**Background**

Builders of augers, winches and conveyors want to drive the working shaft directly with oil, with no gearbox between. They need a slow, high-torque orbital (gerotor) hydraulic motor that runs both ways and works outdoors.

**Goals**

- At least 1,700 Nm, continuous, from a pressure drop of 160 bar.
- At least 220 rpm from the machine's 200 l/min of oil.
- Equal performance in both directions, reversed by swapping supply and return.
- A radial load of 20 kN at the middle of the hub, 54 mm ahead of the mounting face, for 1,500 hours at 100 rpm.
- Factory cost below 480 euros at 3,000 motors a year.

**Constraints**

- Supply pressure reaches 210 bar at either port.
- Most machines have no drain line. Their return line stands at up to 25 bar at full speed. Machines with up to 50 bar in the return have a drain hose.
- The oil is mineral oil of about 35 mm²/s, filtered to 25 micrometres, from -20 to 80 °C.
- Mounting: ISO 3019-2, 125 mm pilot, four bolts on a 160 mm circle.
- The driven hub has a 40 mm bore and a 12 x 8 mm parallel key to DIN 6885. An M12 screw in the shaft end draws it on.
- Hoses: two G1 ports, both facing the same way, and one G1/4 drain port.
- Room behind the mounting face: 330 mm long, 165 mm wide and 185 mm high, with shipping caps in the ports.
- Mass: at most 42 kg, so that two people can fit it.

The designer's answer:

**How much oil one turn must take**

At 160 bar and about 92% mechanical efficiency, 1,700 Nm needs 1,700 x 2π / (16 x 0.92) = 726 cm³ a turn. At 220 rpm and 5% leakage, 200 l/min allows at most 864 cm³. I aim near 800.

The gear set has nine outer teeth on a 90 mm circle and an eight-lobed rotor, whose centre orbits 2.6 mm off the axis. The outer teeth have a 10 mm radius, so they touch the rotor 35 mm from the axis. With a length of 80 mm, displacement is at most 4π x 35 x (9 x 2.6) x 80 = 823 cm³. The contacts wander 20 degrees either side of the line of centres, which brings the average to about 807 cm³. Torque is then 16 x 807 / 2π = 2,055 Nm before friction and about 1,880 Nm after it. I size the load path for 1,880 Nm and check it for a stall, where 210 bar against an empty return line can give 21 x 807 / 2π = 2,697 Nm.

**Outer teeth that roll**

Teeth cast into the ring would save nine pieces, but the rotor would slide on them at up to 2,000 orbits a minute. I use loose rollers of 100Cr6, 19.98 mm in diameter, in 20 mm pockets of the stator. The pocket centres lie 2 mm outside the stator's 86 mm bore, so each pocket wraps more than half a roller. The rotor is case-hardened 20MnCr5. Rollers are graded to each set, for 0.01 mm of play across rotor and rollers.

**A valve that takes up its own wear**

Each chamber must change ports 16 times a turn. Grooves in the output shaft could do this with no extra piece. But at 210 bar a 60 mm journal with 8 mm of sealing length leaks about 0.7 l/min through a radial gap of 0.02 mm, and 10 l/min once wear makes it 0.05 mm. The speed target leaves only 22 l/min for all leakage, and the hub's side load bends the shaft that carries the journal.

A flat disc valve turns at shaft speed instead, pressed on a fixed channel plate. It has 16 slots, joined alternately to the two ports, and they pass over nine windows. A balance plate behind it has a stepped back, so either port presses the valve shut. I estimate the closing force at 105 to 107% of the opening force, still to be tested. Three springs close the valve at rest.

**Bringing the orbit back to the axis**

A cardan shaft joins rotor and output shaft. Its splined heads are 96 mm apart, so it leans asin(2.6/96) = 1.6 degrees, and crowned teeth allow for that. The 37.5 mm waist bears 16 x 1,880,000 / (π x 37.5³) = 182 MPa, and 260 MPa in a stall. A shorter link drives the disc at 3.5 degrees. A loose stop ring between the links limits their end float.

**Side load on a 40 mm shaft**

The bearings' pressure centres lie 13 and 76 mm behind the mounting face. The front bearing therefore takes 20 x (54 + 76) / 63 = 41 kN. A ball bearing of 60 x 95 mm, rated at about 30 kN, would last about 0.4 million turns, or about 65 hours at 100 rpm. Taper roller bearings 32012 fit the same bore and carry about 83 kN. They give (83/41)^(10/3) = 10 million turns, about 1,700 hours. A nut on the shaft sets their preload, and the front cover clamps their outer rings.

**Four bolts through the stack**

If 210 bar filled the whole 121 mm plate recess, it would part the joints with 241 kN. Eight M12 bolts could hold that, but a round body with 4 mm of iron inside and outside their 13 mm holes would measure 121 + 2 x 21 = 163 mm. That almost fills the 165 allowed, adds about 2 kg of iron against the mass limit, and doubles the number of holes to drill and tap. Four M16 bolts of class 12.9 stand in the corners of a square body 146.5 mm wide. At about 115 kN each they clamp with 460 kN.

In that worst case 219 kN of clamping remain. At a friction coefficient of 0.1 and a 70 mm radius this holds only about 1,500 Nm. Two 10 mm pins at 69 mm radius therefore join stator and bearing housing. Alone they would carry 13,600 N each, 173 MPa in shear, and 249 MPa in a stall.

**Living without a drain line**

Leakage gathers in the middle. A conical seal between shaft tail and wear plate sends it through the front spline and an oil way to the front bearing. It passes both bearings and returns through a 5 mm channel in bearing housing, stator and valve housing. Two ball check valves let it out to whichever port is lower, so the shaft seal sees little more than return pressure. The seal is a pressure type, good for 60 bar when slow and about 30 bar at full speed. At 50 bar of return pressure, the G1/4 drain must be piped.

**Iron outside, hard steel where it slides**

The cost aim decides the materials. Both housings and the stator are sand-cast ductile iron, machined at seats, joints, holes and threads. Hardened steel is kept to separate plates and moving pieces, so no housing needs a hard face.

- Castings need draft, fillets and machining stock. Long passages are straight drillings.
- The output shaft is forged, since its collar is 70 mm across and its end only 40. It is then turned, splined, carburised and ground.
- Links are turned and hobbed, so the waist lies below the tooth roots for the hob to run out.
- Rotor and disc are broached first; lobes, slots and marks are placed from the spline.
- Plates are turned, drilled, hardened and ground, and the valve faces lapped. Each recess is 0.02 mm shallower than its plate, which is clamped as the housings close.
- Rotor and rollers are 0.06 mm shorter than the stator. The bolts squeeze it by 0.02 mm, which leaves 0.04 mm of end play.

**Bought parts**

Bearings, lock nut, seals, O-rings, screws, pins, balls, plugs, key, port caps and shaft net come from catalogues.

**Building it from the front backwards**

1. Bearings, cup spacer, nut and conical seal go on the shaft, and this unit into the bearing housing from the front. The cover follows with its seals.
2. From the rear come wear plate, cardan shaft, pinned stator, rotor, rollers and stop ring.
3. Valve drive, channel plate and disc follow, with the timing dimples of rotor, valve drive and disc in line. One tooth off reverses the motor.
4. The valve housing, already holding springs, balance plate and check valves, closes the stack. The tie bolts are tightened to 320 Nm.
5. Drain plug, key, net and caps come last.

**Check against the brief**

- Torque: about 1,880 Nm if the efficiency is 92%; to be tested. The target needs 83%.
- Speed: 200 / 0.807 = 248 rpm before leakage; to be tested against 220.
- Both directions: the valve closes under either port; equal performance is to be tested.
- Radial load: about 1,700 hours at 100 rpm by basic rating for the front bearing, which carries more than the rear one. That leaves out preload and the oil's thin film, so 1,500 hours aren't shown; the adjusted life must be worked out. So must fatigue of the shaft, which bends at the collar's fillet with 32 x 20,000 x 55.5 / (π x 45³) = 124 MPa. At 250 rpm the same load leaves about 700 hours.
- 210 bar: the valve housing's wall is about 15 mm through a tie-bolt hole, so it bears 21 x 56 / 15 = 78 MPa on average, far below the iron's yield of about 370 MPa. Fatigue at the hole's edge is still to be worked out, and the whole motor pressure tested.
- Return at 25 bar without a drain line: the seal's limit of about 30 bar at full speed leaves 5 bar for the channel and check valves. Their drop at full leakage has yet to be calculated; if it is more, the channel must be wider. The temperature in the bearing room is to be tested.
- Oil from -20 to 80 °C: nitrile seals suit it; cold starting and wear by particles under 25 micrometres are to be tested.
- Outdoors: a wiper guards the shaft seal and paint the castings; front cover, screws and plugs still need a rust-proof coating.
- Room: 295.5 mm long of 330, 146.5 wide of 165 and 164 high of 185 with caps, met.
- Mass: 37.3 kg of 42, met.
- Flange, shaft, ports and drain: to the given sizes, met.
- Cost: not costed, so the 480 euros are unproven until quotes for 3,000 a year are in. Iron castings, four tie bolts and catalogue parts serve it.

The weakest point is the hub's key. At 1,880 Nm it pushes with 94 kN on 51 x 3 mm of hub flank, or about 614 MPa. A stall at 210 bar raises the pressure to about 880 MPa, close to the yield point of the key itself. A soft steel hub will yield, so full or reversing torque needs a hardened hub with a tight or clamped fit, whose grip must carry part of the torque in a stall; how much is still to be worked out. The buyer must be asked whether such a hub can be fitted; until then this stays open. Contact pressure on the lobes is also high, an estimated 1,860 MPa, and needs an endurance test. With its ports blocked the motor still creeps, so a winch needs its own brake.

design.py (build123d, millimetres) builds the pieces and their assembly, and ends with product, the parts list, where each made piece names the folder of its shop programs. Its other words: bodies: what moves as one, the first standing still; joins: how the copies of a body hold; joints: a tree, each at 0 in the pose drawn; flexible: thin and springy; couples: gears, screws, belts and cables; order: each copy with the way it comes from, and how far; show: about six seconds of the product at work; stands: false if it is held, hung or bolted down; mounted: what a wall, door or bench holds; planet: wheels on a carrier; yearly: how many are made in a year; spec: the ratings, loads, sizes and flows of such a product; tolerances: datums, sizes and fits that matter, by piece. Part 1 of 2:

FILE: design.py
"""Disc-valve orbital hydraulic motor, 800 cm3 a turn. In each piece Z runs along the shaft to the rear, and Y is up."""
import math

from build123d import *


# Threads (major diameter, pitch); G is ISO 228
M6, M12, M16, M60, G14, G1 = (6, 1), (12, 1.75), (16, 2), (60, 2), (13.157, 1.337), (33.249, 2.309)
FIT = 0.04  # comes off spigots and the balance plate, and twice off the disc
EDGE, LEAD_IN = 0.5, (0.7, 2)  # chamfers: of turned edges, and of bores that an O-ring or a close fit enters
COVER_GAP = 0.6  # stays open behind the cover, so that its screws clamp the bearing cups
CORD, GROOVE_W, GROOVE_H, STRETCH = 2.5, 3.4, 1.9, 0.5  # static O-rings, of 90 Shore A; those on a spigot sit stretched
# Bulged squares: half size at the middle of a side, half size at a corner, corner radius
FLANGE, BLOCK, STACK = (72.5, 71, 10), (72, 67, 14), (74, 64.5, 12)
BULGE_R = 70

# Bearing housing; z = 0 is the mounting face
HOUSING_L, FLANGE_T, NECK_D, DRAFT = 108.5, 22, 124, 1.2
FLANGE_CAST, FLANGE_FACED = 25, 131  # the back of the flange is faced down to this diameter, for the mounting bolts
DOME = (66, 60.5), (80, 69.5), (92, 92)  # (radius, z) of the shoulder behind the neck
MOUNT_CIRCLE, MOUNT_HOLE, PILOT_D = 160, 15, 125  # circle and pilot of ISO 3019-2 125 B4
DRAIN_Z, DRAIN_SPOT, PLUG_SEAT = 84, 25, 69.5
PLUG_L, PLUG_COLLAR, PLUG_HEAD, PLUG_TAP, PLUG_DRILL, PLUG_DRILL_L = 12, 19, 5, 13, 11.8, 18  # depths
WASHER_T = 2.03
CASE_D = 91

# Front cover
COVER_T, COVER_LIP, COVER_BORE, COVER_FLOOR, COVER_ROOM = 12, 1.5, 45.5, 3, 76
PILOT_L = 8  # a lead-in cone stands ahead of the pilot
SCREW_CIRCLE, SCREW_L, SCREW_HOLE, SCREW_SINK, SCREW_SINK_L, SCREW_TAP = 110, 16, 6.6, 13, 6.5, 13  # depths
SEAL_D, SEAL_W, WIPER_D, WIPER_W, SEAL_BACK = 62, 7, 52, 4, 2  # DIN 3760; a steel land backs the pressure seal
WIPER_Z = COVER_LIP - COVER_T
SEAL_Z = WIPER_Z + WIPER_W + SEAL_BACK
COVER_RING_Z, COVER_CONE = 4.5, (7, 12)  # a cone leads from the room round the collar to the nose on the cups

# Taper roller bearings 32012, back to back
BEARING_BORE, BEARING_D, BEARING_T, CUP_W, SPACER_L, SPACER_BORE, NUT_W = 60, 95, 23, 17.5, 21, 84, 11
SPACER_D, CONE_Z = BEARING_D - 0.2, 11
SPACER_Z = CONE_Z + BEARING_T
CUPS_FROM, CUPS_TO = SPACER_Z - CUP_W, SPACER_Z + SPACER_L + CUP_W
NUT_Z = SPACER_Z + SPACER_L + BEARING_T

# Gear set: nine rollers round an eight-lobed rotor
GEAR_L = 80
ROLLERS, POCKET_D, POCKET_R, ECCENTRIC, STATOR_BORE = 9, 20, 45, 2.6, 86
ROLLER_PLAY, TIP_PLAY = 0.02, 0.01  # in a pocket, and across rotor and seated rollers, which are graded by 0.002 to suit each set
ROLLER_D, ROLLER_R = POCKET_D - ROLLER_PLAY, POCKET_R + ROLLER_PLAY / 2
LOBES = ROLLERS - 1
END_PLAY = 0.06  # of rotor and rollers; the tie bolts squeeze the stator by 0.02 of it
GEAR_Z = HOUSING_L
TIE_SQUARE, TIE_L, TIE_HOLE, TIE_TAP, TIE_SINK, TIE_SEAT = 103, 190, 17, 28, 25, 85
PIN_D, PIN_L, PIN_R, PIN_ANGLE, PIN_IN, PIN_SLIP = 10, 30, 69, 30, 16, 10.05  # ISO 8734, from stator to bearing housing
DOWEL_D, DOWEL_L, DOWEL_R, DOWEL_ANGLE, DOWEL_IN, DOWEL_SLIP, DOWEL_ROOM = 6, 16, 51, 100, 10, 6.2, 7  # ISO 2338

# Wear plate and channel plate, sunk in the housings
PLATE_D, PLATE_BORE, WEAR_T, CHANNEL_T, JOINT_RING = 121, 50, 12, 20, 115
NIP = 0.02  # a seat is so much shallower than its plate, which is clamped as the sections close face to face
WEAR_Z, CHANNEL_Z = GEAR_Z - WEAR_T, GEAR_Z + GEAR_L

# Output shaft; z as in the housing
SHAFT_D, SHAFT_TIP, TRACK_D, TRACK_Z, END_TAP = 40, -92, 45, -12.3, 24
RAMP_D, RAMP_Z, SHOULDER_R, COLLAR_R = 41.5, -15.5, 3, 2.5  # the seal's lead-in to DIN 3760; fillets ahead of it and of the collar
SEAT_Z = RAMP_Z - math.sqrt(SHOULDER_R**2 - (SHOULDER_R - (RAMP_D - SHAFT_D) / 2)**2)
KEY_W, KEY_H, KEY_L, KEYWAY_H, KEY_Z = 12, 8, 63, 5, -54  # DIN 6885 A
KEY_TURN = 112.5
COLLAR_D, COLLAR_Z, TAIL_D, VEE_W = 70, 4, 55, 7
TAIL_Z, SHAFT_END = WEAR_Z - VEE_W, WEAR_Z - 1.3
JOURNAL_D, RELIEF_D, RELIEF_W = BEARING_BORE + 0.02, 57, 4  # 60 m5
SOCKET_D, SOCKET_FLOOR, SPLINE_TO = 47, 27.5, 68
OIL_D, OIL_CROSS_D, OIL_Z = 8, 4, (COLLAR_Z + CONE_Z) / 2

# Splines and the two wobbling links
TEETH, MODULE, SHIFT, FLANK_ANGLE = 16, 2.5, 0.8, 25
SPLINE_TIP, SPLINE_ROOT, SPLINE_BORE, SPLINE_MAJOR, ROOT_R = 44.5, MODULE * (TEETH + 2 * SHIFT - 2.5), 40, 45.5, 0.5
WAIST_D, WAIST_R, NOSE_D, NOSE_L, CENTRE_D, END_FLOAT = 37.5, 8, 16, 2, 5, 0.6
# Between the heads' middles, head length, play, length of a tooth's straight crest, and the angle at which its flanks fall away from there.
CARDAN, VALVE_DRIVE = (96, 36, 0.46, 12, 2), (42.5, 12, 0.3, 3, 4.5)
CROWN = 0.4  # the tips fall so much toward the ends of a head
MARK_D, MARK_H, MARK_R, DRIVE_MARK_R = 2, 1, 23, 16  # timing dimples, in line on rotor, valve drive and disc
CARDAN_Z = SOCKET_FLOOR + END_FLOAT + NOSE_L + CARDAN[1] / 2
STOP_D, STOP_L, STOP_BORE = SPLINE_BORE - 0.2, 8, 10
STOP_Z = CARDAN_Z + CARDAN[0] + CARDAN[1] / 2 + NOSE_L + END_FLOAT
VALVE_DRIVE_Z = STOP_Z + STOP_L + END_FLOAT + NOSE_L + VALVE_DRIVE[1] / 2

# Disc valve: a land just covers a channel from end to end
DISC_D, DISC_T, SLOT_W, SLOT_H, FEED_R, FEED_D, FEED_L = 100, 24, 7, 12, 31.2, 8.6, 18
CHANNEL_R, CHANNEL_D, WINDOW_R, WINDOW_D, WINDOW_H = 40, 8.6, 32, 5.5, 4
RIM_HOLE, RIM_HOLE_Z, RIM_HOLE_L = 10, 12, 14  # these open every second slot to port A; the feed holes open the others to port B
DISC_Z = CHANNEL_Z + CHANNEL_T
FACE_D, DISC_LEAD = 96, 4  # the sealing face; the cone by which the housing centres the disc as it is lowered

LANDS, LAND_H, GALLERY_H = (25, 27, 35.5, 38), 0.5, 4
BALANCE_D, BALANCE_T, PISTON_D, PISTON_L, HUB_D, HUB_L, HUB_BORE = 99, 7, 72, 17, 48, 49, 10
HUB_NECK_D, HUB_NECK = 42, (42, 46)  # the neck joins the drain channel to both check valves; the land behind it shuts them off from the hub's bore
RING_BACK, SLIDING_H = 4, 2.15  # from the piston's end or the hub's neck to its O-ring, of 80 Shore A, whose groove squeezes it lightly
PISTON_RING_Z, HUB_RING_Z = PISTON_L - RING_BACK, HUB_NECK[0] - RING_BACK
PASSAGES, PASSAGE_D, PASSAGE_R = 20, 5, 29.6
SPRING_R, SPRING_HOLE, SPRING_HOLE_L = 44.5, 10.5, 19
NOTCH = SPRING_R, BALANCE_D / 2 + 4, DOWEL_D + 0.5

# Valve housing; z = 0 is its front face
VALVE_Z = CHANNEL_Z
VALVE_L, PAD_Y, PAD_W, PAD_L, PAD_Z, PAD_CUT = 91, 81, 119.5, 99.5, 51.5, (29.5, 23)
BOSS = (52, VALVE_L), (32, 107)  # (x, z) of the bulge on the back
PORTS = (-24.5, 46.5), (24.5, 71.5)  # (x, z) of A and B
PORT_TAP, PORT_DRILL, PORT_DRILL_L, THROAT_D, THROAT_L = 18.5, 30.5, 22.5, 20, (41, 58)
PAD_HOLE, PAD_HOLE_STEP, PAD_TAP = (10, 1.5), (23.5, -12.5), 12
PAD_HOLES = [(x + s * PAD_HOLE_STEP[0], z + s * PAD_HOLE_STEP[1]) for x, z in PORTS for s in (1, -1)]
RECESS_Z = CHANNEL_T - NIP
ROOM_D, ROOM_FROM, ROOM_Z, PISTON_Z, HUB_Z = 112, 26, 51.5, 76, 94  # the disc runs in the land ahead of the room
VALVE_BORES = (PLATE_D, RECESS_Z), (DISC_D, ROOM_Z), (PISTON_D, PISTON_Z), (HUB_D, HUB_Z)
CHECK_X, CHECK_Y, CHECK_Z, CHECK_D, CHECK_L, SEAT_D, BALL_D = 13, -65, 87, 9, 37.5, 5, 8
CHECK_SPOT, CHECK_FEEDS = 22, ((-CHECK_X, -44), (CHECK_X, -30.5))
BALL_Y = CHECK_Y + CHECK_L + (CHECK_D - SEAT_D) / 2 / math.tan(math.radians(70)) - math.sqrt(BALL_D**2 - SEAT_D**2) / 2

# Drain channel: leakage that has cooled the splines and bearings returns through the stack to the check valves
RETURN_D, RETURN_R, RETURN_ANGLE, RETURN_PAST = 5, 68, -60, 3
RETURN_L = HOUSING_L - DRAIN_Z + RETURN_PAST, CHECK_Z + RETURN_PAST  # in bearing housing and valve housing
RETURN_STEP = 6, 45  # the long hole in the valve housing begins wider
CROSS_D, CROSS_LEAN, CROSS_FROM, CROSS_L = 4.2, 15, 12, (39, 65)  # a cross drilling at each end, which leans to pass the check valve
EXPANDER_D, EXPANDER_L, EXPANDER_SEAT = 5, 5.5, 8
RETURN_RING, RETURN_CORD, RETURN_SINK, RETURN_SINK_L = 7, 1.5, 10, 1.15  # an O-ring at each seam

# Springs
BALANCE_SPRING = {"wire": 2, "outer": 10, "active_coils": 5, "free_length": 21.8,
                  "fitted_length": ROOM_Z + SPRING_HOLE_L - CHANNEL_T - DISC_T - BALANCE_T}
PLUG_TIP = CHECK_Y - WASHER_T + PLUG_L
CHECK_SPRING = {"wire": 0.5, "outer": 7.5, "active_coils": 9, "free_length": 27, "fitted_length": round(BALL_Y - 2.33 - PLUG_TIP, 2)}

# Shipping protection
CAP_D, CAP_H, CAP_WALL, CAP_DOME_D, CAP_L, CAP_RIB = 42.5, 10, 1.6, 29.5, 11, 1
NET_Z, NET_L, NET_T, NET_GRIP, MESHES, MESH_ROWS = -63, 44, 0.8, 0.1, 24, 9

UP, DOWN = (Align.CENTER, Align.CENTER, Align.MIN), (Align.CENTER, Align.CENTER, Align.MAX)
CUT = Mode.SUBTRACT


def polar(r, degrees):
    return r * math.cos(math.radians(degrees)), r * math.sin(math.radians(degrees))


def circle_of(r, count, start=0):
    return [polar(r, start + 360 * k / count) for k in range(count)]


MOUNT_HOLES = circle_of(MOUNT_CIRCLE / 2, 4, 45)
COVER_SCREWS = circle_of(SCREW_CIRCLE / 2, 6, 30)
TIE_BOLTS = circle_of(TIE_SQUARE / math.sqrt(2), 4, 45)
PINS = circle_of(PIN_R, 2, PIN_ANGLE)
POCKETS = circle_of(POCKET_R, ROLLERS)
CHANNELS = circle_of(CHANNEL_R, ROLLERS, 180 / ROLLERS)
FEEDS = circle_of(FEED_R, LOBES, -90 / LOBES)
RIM_HOLES = [Rot(0, 0, (90 + 360 * k) / LOBES) * Location((DISC_D / 2, 0, RIM_HOLE_Z), (0, 90, 0)) for k in range(LOBES)]
DOWELS = [polar(DOWEL_R, DOWEL_ANGLE), polar(DOWEL_R, -DOWEL_ANGLE)]
SPRINGS = circle_of(SPRING_R, 3, 90)
RETURN = polar(RETURN_R, RETURN_ANGLE)
CROSS_AT = [Pos(*RETURN, z) * Rot(0, 0, CROSS_LEAN) * Location((0, -CROSS_FROM, 0), (90, 0, 0)) for z in (DRAIN_Z, CHECK_Z)]


def turned(*points, mode=Mode.ADD):
    """Revolves a half section of (radius, z) points; a third number is the radius of a fillet that leads to its point."""
    with BuildSketch(Plane.XZ) as half:
        with BuildLine():
            for a, b in zip(points, points[1:] + points[:1]):
                if b[2:]:
                    RadiusArc(a[:2], b[:2], b[2])
                else:
                    Line(a[:2], b)
        make_face()
    revolve(half.sketch.faces(), Axis.Z, mode=mode)


def ring(bore, d, z0, z1, mode=Mode.ADD):
    turned((bore / 2, z0), (d / 2, z0), (d / 2, z1), (bore / 2, z1), mode=mode)


def lead_in(d, z):
    turned((d / 2, z), (d / 2 + LEAD_IN[0], z), (d / 2, z + LEAD_IN[1]), mode=CUT)


def rims(part, *places):
    """The round edges at these (diameter, z)."""
    return [e for e in part.edges().filter_by(GeomType.CIRCLE) for d, z in places if abs(2 * e.radius - d) + abs(e.arc_center.Z - z) < 0.01]


def drilled(d, depth, point=140):
    """A blind hole with the drill's point, down from each current location."""
    Cylinder(d / 2, depth, align=DOWN, mode=CUT)
    with Locations((0, 0, -depth)):
        Cone(0, d / 2, d / 2 / math.tan(math.radians(point / 2)), align=DOWN, mode=CUT)


def countersunk(d):
    Cone(d / 2, d / 2 + EDGE, EDGE, align=DOWN, mode=CUT)


def tapped(thread, depth):
    d, pitch = thread
    Cylinder(d / 2, depth, align=DOWN, mode=CUT)
    drilled(d - pitch, depth + 2 * pitch)


def cross_drilled(depth):
    drilled(EXPANDER_D, EXPANDER_SEAT, 118)
    drilled(CROSS_D, depth, 118)


def from_front(places, z=0):
    return [Location((x, y, z), (180, 0, 0)) for x, y in places]


def from_rear(places, z):
    return [Location((x, y, z)) for x, y in places]


def from_above(places, y):
    return [Location((x, y, z), (-90, 0, 0)) for x, z in places]


def from_below(y):
    return [Location((x, y, CHECK_Z), (90, 0, 0)) for x in (-CHECK_X, CHECK_X)]


def bulged_square(middle, corner, radius):
    with BuildSketch() as outline:
        Polygon(*[polar(corner * math.sqrt(2) if k % 2 else middle, 45 * k) for k in range(8)], align=None)
        corners = outline.vertices().sort_by_distance((0, 0, 0))
        fillet(corners[4:], radius)
        fillet(outline.vertices().sort_by_distance((0, 0, 0))[:4], BULGE_R)
    return outline.sketch


def tooth_space(play=0):
    """The space between two involute teeth of a link, along +x."""
    angle, root, out = math.radians(FLANK_ANGLE), SPLINE_ROOT / 2, SOCKET_D / 2
    width = MODULE * (math.pi / 2 - 2 * SHIFT * math.tan(angle)) + play
    left, right = [], []
    for r in (root, (root + out) / 2, out):
        roll = math.acos(MODULE * TEETH / 2 * math.cos(angle) / r)
        half = math.degrees(width / MODULE / TEETH + math.tan(roll) - roll - math.tan(angle) + angle)
        left.append(polar(r, half))
        right.append(polar(r, -half))
    with BuildSketch() as space:
        with BuildLine():
            ThreePointArc(*right)
            Line(right[2], left[2])
            ThreePointArc(*left[::-1])
            Line(left[0], right[0])
        make_face()
        fillet(space.vertices().group_by(Axis.X)[0], ROOT_R)
    return space.sketch


def spline_section():
    """The splined hole of shaft, rotor and disc."""
    tooth = tooth_space()
    with BuildSketch() as section:
        Circle(SPLINE_MAJOR / 2)
        with PolarLocations(0, TEETH):
            add(tooth, mode=CUT)
        Circle(SPLINE_BORE / 2)
        fillet(section.vertices().sort_by_distance((0, 0, 0))[-2 * TEETH:], ROOT_R)
    return section.sketch


def lobe_point(degrees, stock=0):
    """The rotor's outline: the path of a seated roller's centre as the rotor sees it, less the roller's radius and the play."""
    path = Vector(polar(ROLLER_R, degrees)) - Vector(polar(ECCENTRIC, ROLLERS * degrees))
    normal = Vector(polar(ROLLER_R, degrees)) - Vector(polar(ECCENTRIC * ROLLERS, ROLLERS * degrees))
    return path - normal.normalized() * ((ROLLER_D + TIP_PLAY) / 2 - stock)


def bearing_housing_casting(stock=0):
    """Parted at x = 0, with stock on both end faces."""
    neck, reach, lean = NECK_D / 2, FLANGE[0], FLANGE[0] * math.tan(math.radians(DRAFT))
    with BuildPart() as casting:
        with BuildSketch(Plane.XZ) as half:
            with BuildLine():
                Polyline(DOME[2], (DOME[2][0], HOUSING_L + stock), (0, HOUSING_L + stock), (0, 10), (neck + 6, 10),
                         (neck + 6, FLANGE_CAST - lean), (neck, FLANGE_CAST - lean), (neck, DOME[0][1] - 1.5), DOME[0])
                ThreePointArc(*DOME)
            make_face()
            fillet(half.vertices().filter_by(lambda v: abs(v.X - neck) < 0.01), 5)
        revolve(axis=Axis.Z)
        extrude(bulged_square(*BLOCK), HOUSING_L + stock, mode=Mode.INTERSECT)
        fillet(casting.edges().filter_by(lambda e: e.geom_type == GeomType.BSPLINE), 3)
        with BuildPart():
            extrude(Pos(0, 0, -stock) * bulged_square(*FLANGE), FLANGE_CAST + stock + 1)
            with BuildSketch(Plane.XZ):
                Polygon((-reach, -stock), (reach, -stock), (reach, FLANGE_CAST - lean), (0, FLANGE_CAST), (-reach, FLANGE_CAST - lean), align=None)
            extrude(amount=reach + 1, both=True, mode=Mode.INTERSECT)
    return casting.part


def make_bearing_housing():
    with BuildPart() as housing:
        add(bearing_housing_casting())
        ring(0, CASE_D, 0, HOUSING_L, CUT)
        ring(0, BEARING_D, 0, CUPS_TO, CUT)
        ring(0, PLATE_D, WEAR_Z + NIP, HOUSING_L, CUT)
        ring(FLANGE_FACED, 2 * MOUNT_CIRCLE, FLANGE_T, FLANGE_CAST + 1, CUT)
        lead_in(BEARING_D, 0)
        chamfer(rims(housing, (PLATE_D, HOUSING_L)), EDGE)
        with Locations(from_front(MOUNT_HOLES)):
            Cylinder(MOUNT_HOLE / 2, FLANGE_T, align=DOWN, mode=CUT)
            countersunk(MOUNT_HOLE)
        with Locations(from_front(COVER_SCREWS)):
            tapped(M6, SCREW_TAP)
        with Locations(from_rear(TIE_BOLTS, HOUSING_L)):
            tapped(M16, TIE_TAP)
            countersunk(M16[0])
        with Locations(from_rear(PINS, HOUSING_L)):
            drilled(PIN_SLIP, PIN_L - PIN_IN + 2)
        with Locations(from_above([(0, DRAIN_Z)], PLUG_SEAT)):  # drain port, G1/4
            Cylinder(DRAIN_SPOT / 2, 5, align=UP, mode=CUT)
            Cylinder(G14[0] / 2, PLUG_TAP, align=DOWN, mode=CUT)
            Cylinder(PLUG_DRILL / 2, PLUG_SEAT, align=DOWN, mode=CUT)
        with Locations((*RETURN, HOUSING_L)):  # drain channel
            Cylinder(RETURN_SINK / 2, RETURN_SINK_L, align=DOWN, mode=CUT)
            drilled(RETURN_D, RETURN_L[0])
        with Locations(CROSS_AT[0]):
            cross_drilled(CROSS_L[0])
    return housing.part


# The cover's bore, from its nose to its face
COVER_INSIDE = [(CASE_D / 2, CUPS_FROM), (CASE_D / 2, COVER_CONE[1]), (COVER_ROOM / 2, COVER_CONE[0]), (COVER_ROOM / 2, COVER_FLOOR),
                (SEAL_D / 2 + 0.4, COVER_FLOOR), (SEAL_D / 2, COVER_FLOOR - 1), (SEAL_D / 2, SEAL_Z), (COVER_BORE / 2, SEAL_Z), (COVER_BORE / 2, -COVER_T)]


def make_front_cover():
    spigot, pilot = BEARING_D - FIT, PILOT_D / 2
    with BuildPart() as cover:
        turned(*COVER_INSIDE, (pilot - EDGE, -COVER_T), (pilot, -PILOT_L), (pilot, -COVER_GAP), (spigot / 2, -COVER_GAP), (spigot / 2, CUPS_FROM))
        ring(0, WIPER_D, WIPER_Z, WIPER_Z + WIPER_W, CUT)
        ring(BEARING_D - 2 * GROOVE_H, BEARING_D, COVER_RING_Z - GROOVE_W / 2, COVER_RING_Z + GROOVE_W / 2, CUT)
        with Locations(from_front(COVER_SCREWS, -COVER_T)):
            CounterBoreHole(SCREW_HOLE / 2, SCREW_SINK / 2, SCREW_SINK_L, COVER_T)
        chamfer(rims(cover, (PILOT_D, -COVER_GAP), (spigot, CUPS_FROM)), EDGE)
    return cover.part


def make_cup_spacer():
    with BuildPart() as spacer:
        ring(SPACER_BORE, SPACER_D, 0, SPACER_L)
        chamfer(rims(spacer, (SPACER_D, SPACER_L)), EDGE)
    return spacer.part


# The shaft from its tip to the collar, and from the collar to its tail
SHAFT_FRONT = [(SHAFT_D / 2 - LEAD_IN[0], SHAFT_TIP), (SHAFT_D / 2, SHAFT_TIP + LEAD_IN[1]), (SHAFT_D / 2, SEAT_Z), (RAMP_D / 2, RAMP_Z, SHOULDER_R),
               (TRACK_D / 2, TRACK_Z), (TRACK_D / 2, COLLAR_Z - COLLAR_R), (TRACK_D / 2 + COLLAR_R, COLLAR_Z, COLLAR_R), (COLLAR_D / 2, COLLAR_Z)]
SHAFT_REAR = [(COLLAR_D / 2, CONE_Z), (JOURNAL_D / 2, CONE_Z), (JOURNAL_D / 2, NUT_Z - RELIEF_W), (M60[0] / 2, NUT_Z),
              (M60[0] / 2, TAIL_Z - 1.5), (M60[0] / 2 - 1.5, TAIL_Z), (TAIL_D / 2, TAIL_Z), (TAIL_D / 2, SHAFT_END - 0.5), (TAIL_D / 2 - 0.5, SHAFT_END)]


def keyway():
    with BuildSketch(Plane.YZ.offset(SHAFT_D / 2 - KEYWAY_H)) as floor:
        with Locations((0, KEY_Z)):
            SlotOverall(KEY_L, KEY_W, rotation=90)
    return floor.sketch


def make_output_shaft():
    with BuildPart() as shaft:
        turned((0, SHAFT_TIP), *SHAFT_FRONT, *SHAFT_REAR, (0, SHAFT_END))
        ring(RELIEF_D, COLLAR_D, NUT_Z - RELIEF_W, NUT_Z, CUT)  # run-out of the M60 x 2 thread
        extrude(Pos(0, 0, SOCKET_FLOOR) * spline_section(), SPLINE_TO - SOCKET_FLOOR, mode=CUT)
        ring(0, SOCKET_D, SOCKET_FLOOR, SOCKET_FLOOR + RELIEF_W, CUT)  # chip room behind the spline
        ring(0, SOCKET_D, SPLINE_TO, SHAFT_END, CUT)
        with Locations((0, 0, SOCKET_FLOOR)):  # oil way from the spline to the front bearing
            drilled(OIL_D, SOCKET_FLOOR - COLLAR_Z)
        with Locations(Location((0, 0, OIL_Z), (0, 90, 0))):
            Cylinder(OIL_CROSS_D / 2, COLLAR_D, align=UP, mode=CUT)
        with BuildPart(mode=CUT) as cutter:
            extrude(keyway(), KEY_H)
            fillet(cutter.faces().sort_by(Axis.X)[0].edges(), EDGE)
        with Locations(from_front([(0, 0)], SHAFT_TIP)):
            tapped(M12, END_TAP)
    return shaft.part


BLEND_L = math.sqrt(WAIST_R**2 - (WAIST_R - (SPLINE_TIP - WAIST_D) / 2 + CROWN)**2)


def wobbling_link(span, head, play, crest, fall):
    """Two crowned spline heads, blended into a waist; z = 0 is the middle of the front head."""
    end, rim, nose = head / 2, SPLINE_TIP / 2 - CROWN, -head / 2 - NOSE_L
    run = end + BLEND_L
    full, eased = tooth_space(play), tooth_space(play + (2 * run - crest) * math.tan(math.radians(fall)))
    with BuildPart() as space:
        loft([Pos(0, 0, -run) * eased, Pos(0, 0, -crest / 2) * full, Pos(0, 0, crest / 2) * full, Pos(0, 0, run) * eased], ruled=True)
    with BuildPart() as link:
        with BuildSketch(Plane.XZ):
            with BuildLine():
                tips = ThreePointArc((rim, -end), (SPLINE_TIP / 2, 0), (rim, end))
                blend = RadiusArc(tips @ 1, (WAIST_D / 2, run), WAIST_R)
                Polyline(blend @ 1, (WAIST_D / 2, span / 2), (0, span / 2), (0, nose + CENTRE_D * math.cos(math.radians(30))),
                         (CENTRE_D / 2, nose), (NOSE_D / 2, nose), (NOSE_D / 2, -end), tips @ 0)
            make_face()
        revolve(axis=Axis.Z)
        with PolarLocations(0, TEETH):
            add(space.part, mode=CUT)
        mirror(about=Plane.XY.offset(span / 2))
    return link.part


def make_cardan_shaft():
    return wobbling_link(*CARDAN)


def make_valve_drive():
    span, head = VALVE_DRIVE[:2]
    with BuildPart() as drive:
        add(wobbling_link(*VALVE_DRIVE))
        with Locations(from_front([(DRIVE_MARK_R, 0)], -head / 2) + from_rear([(DRIVE_MARK_R, 0)], span + head / 2)):
            drilled(MARK_D, MARK_H)
    return drive.part


def make_stop_ring():
    with BuildPart() as stop:
        ring(STOP_BORE, STOP_D, 0, STOP_L)
        chamfer(rims(stop, (STOP_D, STOP_L)), EDGE)
    return stop.part


def make_stator():
    with BuildPart() as stator:
        with BuildSketch():
            add(bulged_square(*STACK))
            Circle(STATOR_BORE / 2, mode=CUT)
            with Locations(POCKETS):
                Circle(POCKET_D / 2, mode=CUT)
            with Locations(TIE_BOLTS):
                Circle(TIE_HOLE / 2, mode=CUT)
        extrude(amount=GEAR_L)
        chamfer([edge for end in stator.faces().filter_by(Plane.XY) for edge in end.outer_wire().edges()], EDGE)
        with Locations(from_front(PINS)):
            drilled(PIN_D, PIN_IN + 1)
        with Locations(from_front(DOWELS) + from_rear(DOWELS, GEAR_L)):
            drilled(DOWEL_D, DOWEL_IN + 1)
        with Locations((*RETURN, GEAR_L)):  # drain channel
            CounterBoreHole(RETURN_D / 2, RETURN_SINK / 2, RETURN_SINK_L)
    return stator.part


def make_roller():
    with BuildPart() as roller:  # its edges stay sharp, to seal on the side plates
        Cylinder(ROLLER_D / 2, GEAR_L - END_PLAY, align=UP)
    return roller.part


def make_rotor():
    with BuildPart() as rotor:
        with BuildSketch():
            with BuildLine():
                for k in range(LOBES):
                    Spline(*[lobe_point((k + i / 60) * 360 / LOBES) for i in range(61)])
            make_face()
            add(spline_section(), mode=CUT)
        extrude(amount=GEAR_L - END_PLAY)
        with Locations((MARK_R, 0, GEAR_L - END_PLAY)):
            drilled(MARK_D, MARK_H)
    return rotor.part


def side_plate(thick):
    """A plate that closes one end of the chambers, with a rebate for an O-ring round each face."""
    with BuildPart() as plate:
        ring(PLATE_BORE, PLATE_D - 2 * GROOVE_W, 0, thick)
        ring(PLATE_BORE, PLATE_D - FIT, GROOVE_H, thick - GROOVE_H)
    return plate.part


def make_wear_plate():
    with BuildPart() as plate:
        add(side_plate(WEAR_T))
        with Locations(from_rear(DOWELS, WEAR_T)):
            drilled(DOWEL_SLIP, DOWEL_ROOM)
    return plate.part


def window():
    """The tapered mouth of a channel on the valve face."""
    slant = math.degrees(math.acos((WINDOW_D - CHANNEL_D) / 2 / (CHANNEL_R - WINDOW_R)))
    wide = [Vector(CHANNEL_R, 0) + polar(CHANNEL_D / 2, a) for a in (-slant, 0, slant)]
    narrow = [Vector(WINDOW_R, 0) + polar(WINDOW_D / 2, a) for a in (slant, 180, -slant)]
    with BuildSketch() as mouth:
        with BuildLine():
            ThreePointArc(*wide)
            Line(wide[2], narrow[0])
            ThreePointArc(*narrow)
            Line(narrow[2], wide[0])
        make_face()
    return mouth.sketch


def make_channel_plate():
    mouth = window()
    with BuildPart() as plate:
        add(side_plate(CHANNEL_T))
        with Locations(CHANNELS):
            Hole(CHANNEL_D / 2)
        with BuildSketch(Plane.XY.offset(CHANNEL_T)):
            with PolarLocations(0, ROLLERS, 180 / ROLLERS):
                add(mouth)
        extrude(amount=-WINDOW_H, mode=CUT)
        with Locations(from_front(DOWELS)):
            drilled(DOWEL_SLIP, DOWEL_ROOM)
    return plate.part


def radial_slot(inner, outer, width):
    with BuildSketch() as slot:
        SlotCenterPoint(((inner + outer) / 2, 0), (outer, 0), width)
    return slot.sketch


def make_disc_valve():
    slot, journal = radial_slot(WINDOW_R, CHANNEL_R, SLOT_W), DISC_D - 2 * FIT
    with BuildPart() as disc:
        ring(0, FACE_D, 0, LAND_H)
        ring(0, journal, LAND_H, DISC_T)
        chamfer(rims(disc, (journal, DISC_T)), DISC_LEAD)
        extrude(spline_section(), DISC_T, mode=CUT)
        with BuildSketch():
            with PolarLocations(0, 2 * LOBES, 90 / LOBES):
                add(slot)
        extrude(amount=SLOT_H, mode=CUT)
        with Locations(RIM_HOLES):
            drilled(RIM_HOLE, RIM_HOLE_L, 118)
        with Locations(from_rear(FEEDS, DISC_T)):
            drilled(FEED_D, FEED_L)
        with Locations((MARK_R, 0, DISC_T)):
            drilled(MARK_D, MARK_H)
    return disc.part


def make_balance_plate():
    with BuildPart() as plate:
        ring(HUB_BORE, BALANCE_D, LAND_H, BALANCE_T)
        ring(2 * LANDS[0], 2 * LANDS[3], 0, LAND_H)
        for d, z, groove in ((PISTON_D, PISTON_L, PISTON_RING_Z), (HUB_D, HUB_L, HUB_RING_Z)):
            ring(HUB_BORE, d - FIT, BALANCE_T, z)
            chamfer(rims(plate, (d - FIT, z)), EDGE)
            ring(d - 2 * SLIDING_H, d, groove - GROOVE_W / 2, groove + GROOVE_W / 2, CUT)
        ring(HUB_NECK_D, HUB_D, *HUB_NECK, CUT)
        ring(2 * LANDS[1], 2 * LANDS[2], 0, GALLERY_H, CUT)
        with PolarLocations(PASSAGE_R, PASSAGES):
            Hole(PASSAGE_D / 2)
        extrude(radial_slot(*NOTCH), BALANCE_T, mode=CUT)  # for the guide pin
    return plate.part


def valve_housing_casting(stock=0):
    """Parted at y = 0, with stock on the front face and the port pad."""
    x, z, (cut_x, cut_z) = PAD_W / 2, PAD_L / 2, PAD_CUT
    pad = [(x - cut_x, -z), (x, cut_z - z), (x, z - cut_z), (x - cut_x, z)]
    back = [(PAD_Y, -20), (PAD_Y, VALVE_L), *BOSS]
    with BuildPart() as casting:
        with BuildSketch(Plane.XZ) as plan:
            Polygon(*back, *[(-u, v) for u, v in back[::-1]], align=None)
            fillet(plan.vertices(), 8)
        extrude(amount=PAD_Y, both=True, taper=DRAFT)
        extrude(Pos(0, 0, -10) * bulged_square(*STACK), 2 * VALVE_L, mode=Mode.INTERSECT)
        with BuildSketch(Plane.XZ.offset(-PAD_Y / 2)) as plan:
            with Locations((0, PAD_Z)):
                Polygon(*pad, *[(-u, -v) for u, v in pad], align=None)
            fillet(plan.vertices(), 5)
        extrude(amount=PAD_Y / 2 + stock, dir=(0, 1, 0), taper=DRAFT)
        fillet(casting.edges(Select.NEW), 3)
        split(bisect_by=Plane.XY.offset(-stock))
    return casting.part


def make_valve_housing():
    with BuildPart() as housing:
        add(valve_housing_casting())
        for d, z in VALVE_BORES:
            ring(0, d, 0, z, CUT)
        ring(0, ROOM_D, ROOM_FROM, ROOM_Z, CUT)
        chamfer(rims(housing, (PLATE_D, 0), (DISC_D, RECESS_Z)), EDGE)
        for d, z in ((PISTON_D, ROOM_Z), (HUB_D, PISTON_Z)):
            lead_in(d, z)
        with Locations(from_rear(TIE_BOLTS, TIE_SEAT)):
            Hole(TIE_HOLE / 2)
            countersunk(TIE_HOLE)
            Cylinder(TIE_SINK / 2, VALVE_L, align=UP, mode=CUT)
        for port, throat in zip(from_above(PORTS, PAD_Y), THROAT_L):  # G1: A to the room round the disc, B behind the balance plate
            with Locations(port):
                Cylinder(G1[0] / 2, PORT_TAP, align=DOWN, mode=CUT)
                Cylinder(PORT_DRILL / 2, PORT_DRILL_L, align=DOWN, mode=CUT)
                drilled(THROAT_D, throat)
        with Locations(from_above(PAD_HOLES, PAD_Y)):
            tapped(PAD_HOLE, PAD_TAP)
            countersunk(PAD_HOLE[0])
        with Locations(from_front(SPRINGS, ROOM_Z)):
            Cylinder(SPRING_HOLE / 2, SPRING_HOLE_L, align=DOWN, mode=CUT)
        with Locations(from_front([(SPRING_R, 0)], ROOM_Z)):
            drilled(DOWEL_D, DOWEL_IN + 1)
        with Locations(from_below(CHECK_Y)):  # check valves from the drain channel to each port
            Cylinder(CHECK_SPOT / 2, 10, align=UP, mode=CUT)
            Cylinder(G14[0] / 2, PLUG_TAP, align=DOWN, mode=CUT)
            drilled(PLUG_DRILL, PLUG_DRILL_L)
            drilled(CHECK_D, CHECK_L)
            Cylinder(SEAT_D / 2, PLUG_SEAT, align=DOWN, mode=CUT)
        with Locations(from_front(CHECK_FEEDS)):
            drilled(SEAT_D, CHECK_Z)
        with Locations(from_front([RETURN])):  # drain channel
            drilled(*RETURN_STEP, 118)
            drilled(RETURN_D, RETURN_L[1], 118)
        with Locations(CROSS_AT[1]):
            cross_drilled(CROSS_L[1])
    return housing.part


def coil(spring):
    with BuildPart() as tube:  # the room that the coils take up
        ring(spring["outer"] - 2 * spring["wire"], spring["outer"], 0, spring["fitted_length"])
    return tube.part


def make_balance_spring():
    return coil(BALANCE_SPRING)


def make_check_spring():
    return coil(CHECK_SPRING)


# Bought parts
RACE_APEX, RACE_ANGLE, ROLLER_TAPER = -140.6, 16, 1.5  # bearing 32012; z = 0 is the cup's back


def race(z, angle):
    return (z - RACE_APEX) * math.tan(math.radians(angle)) + 0.05, z


def make_bearing_cup():
    with BuildPart() as cup:
        turned(race(0, RACE_ANGLE), (BEARING_D / 2, 0), (BEARING_D / 2, CUP_W), race(CUP_W, RACE_ANGLE))
        fillet(rims(cup, (BEARING_D, 0)), 1.5)
    return cup.part


def make_bearing_cone():
    bore, inner, slope = BEARING_BORE / 2, RACE_ANGLE - 2 * ROLLER_TAPER, math.tan(math.radians(ROLLER_TAPER))
    with BuildPart() as cone:  # in one with its rollers, without the cage
        turned((bore, 0), (34.5, 0), (34.5, 2), race(2, inner), race(19.5, inner), (39.5, 19.5), (39.5, BEARING_T), (bore, BEARING_T))
        fillet(rims(cone, (BEARING_BORE, BEARING_T)), 1.5)
        with Locations([Rot(0, 0, 15 * k + 7) * Pos(0, 0, RACE_APEX) * Rot(0, RACE_ANGLE - ROLLER_TAPER, 0) * Pos(0, 0, 148) for k in range(24)]):
            Cone(148 * slope, 163 * slope, 15, align=UP)
    return cone.part


def make_bearing_nut():
    with BuildPart() as nut:  # without its locking screw
        ring(M60[0], 80, 0, NUT_W)
        chamfer(rims(nut, (80, 0)), 3.5)
        with PolarLocations(40, 4):
            Box(6, 7, NUT_W, align=UP, mode=CUT)
    return nut.part


def lip_seal(d, w):
    """The lip faces +z."""
    r, h = TRACK_D / 2, (d - TRACK_D) / 2
    shape = (0.25, 0), (1, 0), (1, 1), (0.72, 1), (0.72, 0.3), (0.4, 0.3), (0.4, 0.95), (0.2, 0.95), (0, 0.75), (0, 0.65), (0.2, 0.3)
    with BuildPart() as seal:
        turned(*[(r + a * h, b * w) for a, b in shape])
    return seal.part


def make_shaft_seal():
    return lip_seal(SEAL_D, SEAL_W)


def make_dust_seal():
    return lip_seal(WIPER_D, WIPER_W)


def make_conical_seal():
    r = TAIL_D / 2 - 0.7
    with BuildPart() as seal:  # it grips the shaft, and its lip presses on the wear plate
        turned((r, 0), (r + 5, 0), (r + 5, 4), (r + 2, 4.5), (r + 6, VEE_W - 0.6), (r + 5.4, VEE_W + 0.2), (r, 5.5))
    return seal.part


def make_o_ring(bore, cord=CORD):
    with BuildPart() as o_ring:  # round, though its groove squeezes it
        Torus((bore + cord) / 2, cord / 2)
    return o_ring.part


def socket_screw(d, length, head_d, head_h, key):
    with BuildPart() as screw:
        ring(0, d, -length, 0)
        ring(0, head_d, 0, head_h)
        chamfer(rims(screw, (d, -length), (head_d, head_h)), 0.6)
        with BuildSketch(Plane.XY.offset(head_h)):
            RegularPolygon(key / 2, 6, major_radius=False)
        extrude(amount=-0.55 * d, mode=CUT)
    return screw.part


def make_cover_screw():
    return socket_screw(M6[0], SCREW_L, 10, 6, 5)


def make_tie_bolt():
    return socket_screw(M16[0], TIE_L, 24, 16, 14)


def make_plug():
    return socket_screw(G14[0], PLUG_L, PLUG_COLLAR, PLUG_HEAD, 6)


def make_plug_seal():
    with BuildPart() as seal:
        ring(13.74, 20.57, 0, WASHER_T)
    return seal.part


def make_expander_plug():
    with BuildPart() as plug:  # sleeve and ball in one
        Cylinder(EXPANDER_D / 2, EXPANDER_L, align=UP)
        chamfer(rims(plug, (EXPANDER_D, 0)), EDGE)
    return plug.part


def make_dowel():
    with BuildPart() as dowel:
        Cylinder(DOWEL_D / 2, DOWEL_L, align=UP)
        chamfer(dowel.edges().filter_by(GeomType.CIRCLE), 0.6)
    return dowel.part


def make_torque_pin():
    d = PIN_D + 0.01  # m6
    with BuildPart() as pin:
        turned((0, 0), (d / 2 - 0.5, 0), (d / 2, 2), (d / 2, PIN_L), (0, PIN_L))
        fillet(rims(pin, (d, PIN_L)), 0.8)
    return pin.part


def make_check_ball():
    with BuildPart() as ball:
        Sphere(BALL_D / 2)
    return ball.part


def make_key():
    with BuildPart() as key:
        with BuildSketch():
            SlotOverall(KEY_L, KEY_W)
        extrude(amount=KEY_H)
        chamfer(key.edges().filter_by(Plane.XY), 0.5)
    return key.part


def make_port_cap():
    rim, dome, thread, lean = CAP_D / 2, CAP_DOME_D / 2, G1[0] / 2, 0.15
    with BuildPart() as cap:
        turned((0, CAP_H), (dome, CAP_H), (dome + lean, CAP_WALL), (rim - CAP_WALL, CAP_WALL), (rim - CAP_WALL + lean, CAP_H),
               (rim - lean, CAP_H), (rim, 0), (thread, 0), (thread, 1 - CAP_L), (thread - 1, -CAP_L), (thread - 2.4, -CAP_L),
               (thread - 2.4 - lean, -1), (dome - CAP_WALL + lean, CAP_WALL), (dome - CAP_WALL, CAP_H - CAP_WALL), (0, CAP_H - CAP_WALL))
        with BuildSketch(Plane.XY.offset(CAP_WALL)):
            with PolarLocations((rim + dome - CAP_WALL) / 2, 4):
                Rectangle(rim - dome, CAP_RIB)
        extrude(amount=CAP_H - CAP_WALL, taper=0.6)
    return cap.part


def make_shaft_net():
    r, top, row = SHAFT_D / 2 - NET_GRIP, SHAFT_D / 2 - KEYWAY_H + KEY_H, NET_L / MESH_ROWS
    leaves = math.degrees(math.atan2(KEY_W / 2, top) + math.acos(r / math.hypot(KEY_W / 2, top)))  # where it lifts over the key
    half_w = math.pi * (r + NET_T) / MESHES - NET_T * 0.55
    with BuildPart() as mesh:
        with BuildSketch(Plane.YZ.offset(r - 2)):
            Polygon((half_w, 0), (0, row - NET_T), (-half_w, 0), (0, NET_T - row), align=None)
        extrude(amount=8)
    with BuildPart() as net:
        with BuildSketch() as band:
            with BuildLine():
                ThreePointArc(polar(r, leaves), (-r, 0), polar(r, -leaves))
                Polyline(polar(r, -leaves), (top, -KEY_W / 2), (top, KEY_W / 2), polar(r, leaves))
            inside = make_face()
            offset(amount=NET_T)
            add(inside, mode=CUT)
        extrude(amount=NET_L)
        with Locations([Location((0, 0, j * row), (0, 0, (k + j / 2) * 360 / MESHES)) for j in range(MESH_ROWS + 1) for k in range(MESHES)]):
            add(mesh.part, mode=CUT)
    return net.part

AXIS_HEIGHT = bulged_square(*STACK).bounding_box().max.Y
MOTOR = Plane((0, 0, AXIS_HEIGHT), x_dir=(-1, 0, 0), z_dir=(0, 1, 0)).location
SHAFT = MOTOR * Rot(0, 0, KEY_TURN)
VALVE = MOTOR * Pos(0, 0, VALVE_Z)
FLIP = Rot(180, 0, 0)
CARDAN_AT = MOTOR * Location((0, 0, CARDAN_Z), (0, math.degrees(math.asin(ECCENTRIC / CARDAN[0])), 0))
VALVE_DRIVE_AT = MOTOR * Location((ECCENTRIC, 0, VALVE_DRIVE_Z), (0, -math.degrees(math.asin(ECCENTRIC / VALVE_DRIVE[0])), 0))
JOINT_RINGS_Z = WEAR_Z + GROOVE_H / 2, GEAR_Z - GROOVE_H / 2, CHANNEL_Z + GROOVE_H / 2, DISC_Z - GROOVE_H / 2
COVER_RING, PISTON_RING, HUB_RING = (round(d - 2 * CORD) for d in (BEARING_D, PISTON_D, HUB_D))
PLUG_SEATS = [MOTOR * from_above([(0, DRAIN_Z)], PLUG_SEAT)[0], *[VALVE * seat for seat in from_below(CHECK_Y)]]

if __name__ == "__main__":
    cup, cone, roller, dowel, cap = make_bearing_cup(), make_bearing_cone(), make_roller(), make_dowel(), make_port_cap()
    screw, bolt, plug, plug_seal, joint_ring = make_cover_screw(), make_tie_bolt(), make_plug(), make_plug_seal(), make_o_ring(JOINT_RING)
    balance_spring, check_spring, ball, pin = make_balance_spring(), make_check_spring(), make_check_ball(), make_torque_pin()
    drain_ring, expander = make_o_ring(RETURN_RING, RETURN_CORD), make_expander_plug()
    bearings = MOTOR * Pos(0, 0, SPACER_Z) * FLIP, MOTOR * Pos(0, 0, SPACER_Z + SPACER_L)
    assembly = Compound(children=[
        MOTOR * make_bearing_housing(),  # Bearing housing-1
        MOTOR * make_front_cover(),  # Front cover-1
        *[MOTOR * at * screw for at in from_front(COVER_SCREWS, SCREW_SINK_L - COVER_T)],  # Cover screw
        MOTOR * Pos(0, 0, COVER_RING_Z) * make_o_ring(COVER_RING + STRETCH),  # Cover O-ring-1
        MOTOR * Pos(0, 0, WIPER_Z + WIPER_W) * FLIP * make_dust_seal(),  # Dust seal-1
        MOTOR * Pos(0, 0, SEAL_Z) * make_shaft_seal(),  # Shaft seal-1
        SHAFT * make_output_shaft(),  # Output shaft-1
        SHAFT * Location((SHAFT_D / 2 - KEYWAY_H, 0, KEY_Z), (0, 90, 0)) * make_key(),  # Key-1
        SHAFT * Pos(0, 0, NET_Z) * make_shaft_net(),  # Shaft net-1
        *[at * cup for at in bearings],  # Bearing outer ring
        *[at * cone for at in bearings],  # Bearing inner ring
        MOTOR * Pos(0, 0, SPACER_Z) * make_cup_spacer(),  # Cup spacer-1
        MOTOR * Pos(0, 0, NUT_Z) * make_bearing_nut(),  # Bearing nut-1
        MOTOR * Pos(0, 0, TAIL_Z) * make_conical_seal(),  # Conical seal-1
        MOTOR * Pos(0, 0, WEAR_Z) * make_wear_plate(),  # Wear plate-1
        *[MOTOR * Pos(0, 0, z) * joint_ring for z in JOINT_RINGS_Z],  # Joint O-ring
        *[MOTOR * Pos(*RETURN, z - RETURN_SINK_L / 2) * drain_ring for z in (GEAR_Z, VALVE_Z)],  # Drain O-ring
        *[part * at * Pos(0, 0, -EXPANDER_SEAT) * expander for part, at in zip((MOTOR, VALVE), CROSS_AT)],  # Expander plug
        CARDAN_AT * make_cardan_shaft(),  # Cardan shaft-1
        MOTOR * Pos(0, 0, GEAR_Z) * make_stator(),  # Stator-1
        *[MOTOR * at * dowel for at in from_front(DOWELS, GEAR_Z + DOWEL_IN) + from_rear(DOWELS, CHANNEL_Z - DOWEL_IN)],  # Dowel
        *[MOTOR * at * pin for at in from_front(PINS, GEAR_Z + PIN_IN)],  # Torque pin
        *[MOTOR * at * roller for at in from_rear(circle_of(ROLLER_R, ROLLERS), GEAR_Z + END_PLAY / 2)],  # Roller
        MOTOR * Pos(ECCENTRIC, 0, GEAR_Z + END_PLAY / 2) * make_rotor(),  # Rotor-1
        MOTOR * Pos(ECCENTRIC, 0, STOP_Z) * make_stop_ring(),  # Stop ring-1
        VALVE_DRIVE_AT * make_valve_drive(),  # Valve drive-1
        MOTOR * Pos(0, 0, CHANNEL_Z) * make_channel_plate(),  # Channel plate-1
        MOTOR * Pos(0, 0, DISC_Z) * make_disc_valve(),  # Disc valve-1
        MOTOR * Pos(0, 0, DISC_Z + DISC_T) * make_balance_plate(),  # Balance plate-1
        MOTOR * Pos(0, 0, DISC_Z + DISC_T + PISTON_RING_Z) * make_o_ring(PISTON_RING + STRETCH),  # Outer balance O-ring-1
        MOTOR * Pos(0, 0, DISC_Z + DISC_T + HUB_RING_Z) * make_o_ring(HUB_RING + STRETCH),  # Inner balance O-ring-1
        *[VALVE * at * balance_spring for at in from_front(SPRINGS, ROOM_Z + SPRING_HOLE_L)],  # Balance spring
        VALVE * Pos(SPRING_R, 0, ROOM_Z + DOWEL_IN) * FLIP * dowel,  # Guide pin-1
        VALVE * make_valve_housing(),  # Valve housing-1
        *[VALVE * at * bolt for at in from_rear(TIE_BOLTS, TIE_SEAT)],  # Tie bolt
        *[VALVE * at * ball for at in from_below(BALL_Y)],  # Check ball
        *[VALVE * at * FLIP * check_spring for at in from_below(PLUG_TIP)],  # Check spring
        *[at * plug_seal for at in PLUG_SEATS],  # Plug seal
        *[at * Pos(0, 0, WASHER_T) * plug for at in PLUG_SEATS],  # Plug
        *[VALVE * at * Rot(0, 0, turn) * cap for at, turn in zip(from_above(PORTS, PAD_Y), (-15, 22))],  # Port cap
    ])


def place(x, y, z):
    return list((MOTOR * Pos(x, y, z)).position)


def copies(name, count):
    return [f"{name}-{k + 1}" for k in range(count)]


def made(name, material, finish, **more):
    return {name: {"folder": name.lower().replace(" ", "_"), "material": material, "finish": finish, **more}}


def thread(size, male, z0, z1):
    return {"male": male, "d": size[0], "pitch": size[1], "from": [0, 0, z0], "to": [0, 0, z1]}


def hinge(name, on, at):
    return {"name": name, "type": "hinge", "on": on, "moves": name, "at": list(at.position), "axis": list(at.z_axis.direction)}


def fit(d, z, band, at=(0, 0), **more):
    return {"at": [*at, z], "d": d, "size": band, **more}


def level(r, z, within, **more):
    return {"at": [0, -r, z], "place": within, **more}


def ring_seat(z):
    return {"at": [*polar(RETURN_R + RETURN_RING / 2, RETURN_ANGLE), z - RETURN_SINK_L], "place": 0.05}


def held(r, z, *features):
    """A piece's close sizes, with the face at this radius and z as their datum."""
    return {"general": "ISO 2768-mK", "datums": [[0, -r, z]], "features": list(features)}


def put(names, way, travel):
    return {"put": [names] if isinstance(names, str) else names, "from": way, "travel": travel}


IRON, CASE_STEEL, BEARING_STEEL = "ductile iron GJS-600", "case-hardening steel 20MnCr5", "bearing steel 100Cr6"
BEARING = {"bought": "taper roller bearing 32012, 60 x 95 x 23", "material": BEARING_STEEL, "finish": "ground steel"}
RUBBER = {"material": "rubber NBR", "finish": "black rubber"}
FRONT, REAR, ABOVE, BELOW = [0, -1, 0], [0, 1, 0], [0, 0, 1], [0, 0, -1]
CROSS_WAY = list((MOTOR * CROSS_AT[0]).z_axis.direction)

product = {
    "name": "Disc-valve orbital hydraulic motor, 800 cm3",
    "yearly": 3000,
    "pieces": {
        **made("Bearing housing", IRON, "black paint"),
        **made("Front cover", "steel C45", "bright steel"),
        **made("Output shaft", CASE_STEEL, "ground steel"),
        **made("Cup spacer", "steel C45", "bright steel"),
        **made("Wear plate", CASE_STEEL, "ground steel"),
        **made("Cardan shaft", CASE_STEEL, "bright steel"),
        **made("Stator", IRON, "black paint"),
        **made("Roller", BEARING_STEEL, "ground steel"),
        **made("Rotor", CASE_STEEL, "ground steel"),
        **made("Stop ring", "steel C45", "bright steel"),
        **made("Valve drive", CASE_STEEL, "bright steel"),
        **made("Channel plate", CASE_STEEL, "ground steel"),
        **made("Disc valve", CASE_STEEL, "ground steel"),
        **made("Balance plate", CASE_STEEL, "ground steel"),
        **made("Valve housing", IRON, "black paint",
               threads=[{**thread(G1, False, 0, 0), "from": [x, PAD_Y, z], "to": [x, PAD_Y - PORT_TAP, z]} for x, z in PORTS]),
        **made("Balance spring", "spring steel", "spring steel"),
        **made("Check spring", "spring steel", "spring steel"),
        "Port cap": {"bought": "threaded shipping plug G1, polyethylene", "material": "HDPE", "finish": "black plastic", "grams": 6,
                     "threads": [thread(G1, True, 0, -CAP_L)]},
        "Bearing outer ring": {**BEARING, "grams": 180},
        "Bearing inner ring": {**BEARING, "grams": 410},
        "Bearing nut": {"bought": "bearing lock nut KMK 12, M60 x 2, 80 x 11, with locking screw", "material": "alloy steel 42CrMo4",
                        "finish": "blackened steel", "grams": 170, "threads": [thread(M60, False, 0, NUT_W)]},
        "Shaft seal": {"bought": "rotary shaft seal 45 x 62 x 7, pressure type, 60 bar, nbr", **RUBBER, "grams": 25},
        "Dust seal": {"bought": "dust wiper ring 45 x 52 x 4, all rubber, nbr", **RUBBER, "grams": 5},
        "Conical seal": {"bought": "V-ring seal V-55A, nbr", **RUBBER, "grams": 5},
        "Cover O-ring": {"bought": f"ORING {COVER_RING}x{CORD}", **RUBBER},
        "Joint O-ring": {"bought": f"ORING {JOINT_RING}x{CORD}", **RUBBER},
        "Outer balance O-ring": {"bought": f"ORING {PISTON_RING}x{CORD}", **RUBBER},
        "Inner balance O-ring": {"bought": f"ORING {HUB_RING}x{CORD}", **RUBBER},
        "Drain O-ring": {"bought": f"ORING {RETURN_RING}x{RETURN_CORD}", **RUBBER},
        "Expander plug": {"bought": f"ball expander sealing plug {EXPANDER_D} x {EXPANDER_L}, steel, 350 bar", "material": "steel", "finish": "zinc steel", "grams": 0.7},
        "Cover screw": {"bought": f"ISO4762 M6x{SCREW_L}", "finish": "blackened steel"},  # class 12.9, 14 Nm, with thread locker
        "Tie bolt": {"bought": f"ISO4762 M16x{TIE_L}", "finish": "blackened steel"},  # class 12.9, 320 Nm
        "Dowel": {"bought": f"ISO2338 {DOWEL_D}x{DOWEL_L}"},
        "Torque pin": {"bought": f"hardened dowel pin {PIN_D} m6 x {PIN_L}, steel, ISO 8734", "material": "hardened steel, 60 HRC",
                       "finish": "ground steel", "grams": 18.5},
        "Guide pin": {"bought": f"ISO2338 {DOWEL_D}x{DOWEL_L}"},
        "Check ball": {"bought": f"BALL {BALL_D}"},
        "Plug": {"bought": "screw plug G1/4, steel, hexagon socket 6, 400 bar", "material": "steel C45", "finish": "blackened steel",
                 "grams": 21, "threads": [thread(G14, True, 0, -PLUG_L)]},
        "Plug seal": {"bought": "bonded seal G 1/4, 13.74 x 20.57 x 2.03, nitrile, 400 bar", "material": "steel", "finish": "blackened steel", "grams": 2},
        "Key": {"bought": f"parallel key DIN6885 A {KEY_W} x {KEY_H} x {KEY_L}, 42CrMo4, quenched and tempered", "material": "alloy steel 42CrMo4",
                "finish": "bright steel", "grams": 45},
        "Shaft net": {"bought": "protective sleeve netting for 25 to 50 mm", "material": "LDPE", "finish": "#1c8fd0 plastic", "grams": 1, "flexible": True},
    },
    "bodies": {
        "frame": ["Bearing housing-1"],  # with the rollers, which spin, the balance plate, which floats, and the check balls, which lift
        "shaft": ["Output shaft-1", "Key-1", "Shaft net-1", *copies("Bearing inner ring", 2), "Bearing nut-1", "Conical seal-1"],
        "orbit": ["Stop ring-1"],
        "rotor": ["Rotor-1"],
        "cardan": ["Cardan shaft-1"],
        "valve drive": ["Valve drive-1"],
        "disc": ["Disc valve-1"],
    },
    "joins": [
        # The V-ring and the net are stretched on, and the key is a tap fit drawn size on size
        *[[name, "Output shaft-1", "press"] for name in ("Key-1", *copies("Bearing inner ring", 2), "Conical seal-1", "Shaft net-1")],
        # The seals' rubber is 0.2 oversize, and the pins are m6 in H7 and shut in at both ends; seals and small pins are drawn size on size
        *[[name, "Front cover-1", "press"] for name in ("Shaft seal-1", "Dust seal-1")],
        *[[name, "Stator-1", "press"] for name in copies("Dowel", 4) + copies("Torque pin", 2)],
        ["Guide pin-1", "Valve housing-1", "press"],
        # An expander's ball is pressed in, and spreads its ribbed sleeve into the drilled wall; it is drawn size on size
        ["Expander plug-1", "Bearing housing-1", "press"],
        ["Expander plug-2", "Valve housing-1", "press"],
    ],
    "joints": [  # no piece carries the orbit: the rotor rolls in the rollers, and each link rocks in its two splines
        hinge("shaft", "frame", MOTOR * Pos(0, 0, SPACER_Z)),
        hinge("orbit", "frame", MOTOR * Pos(0, 0, GEAR_Z + GEAR_L / 2)),
        hinge("rotor", "orbit", MOTOR * Pos(ECCENTRIC, 0, GEAR_Z + GEAR_L / 2)),
        hinge("cardan", "orbit", CARDAN_AT),
        hinge("valve drive", "orbit", VALVE_DRIVE_AT),
        hinge("disc", "frame", MOTOR * Pos(0, 0, DISC_Z)),
    ],
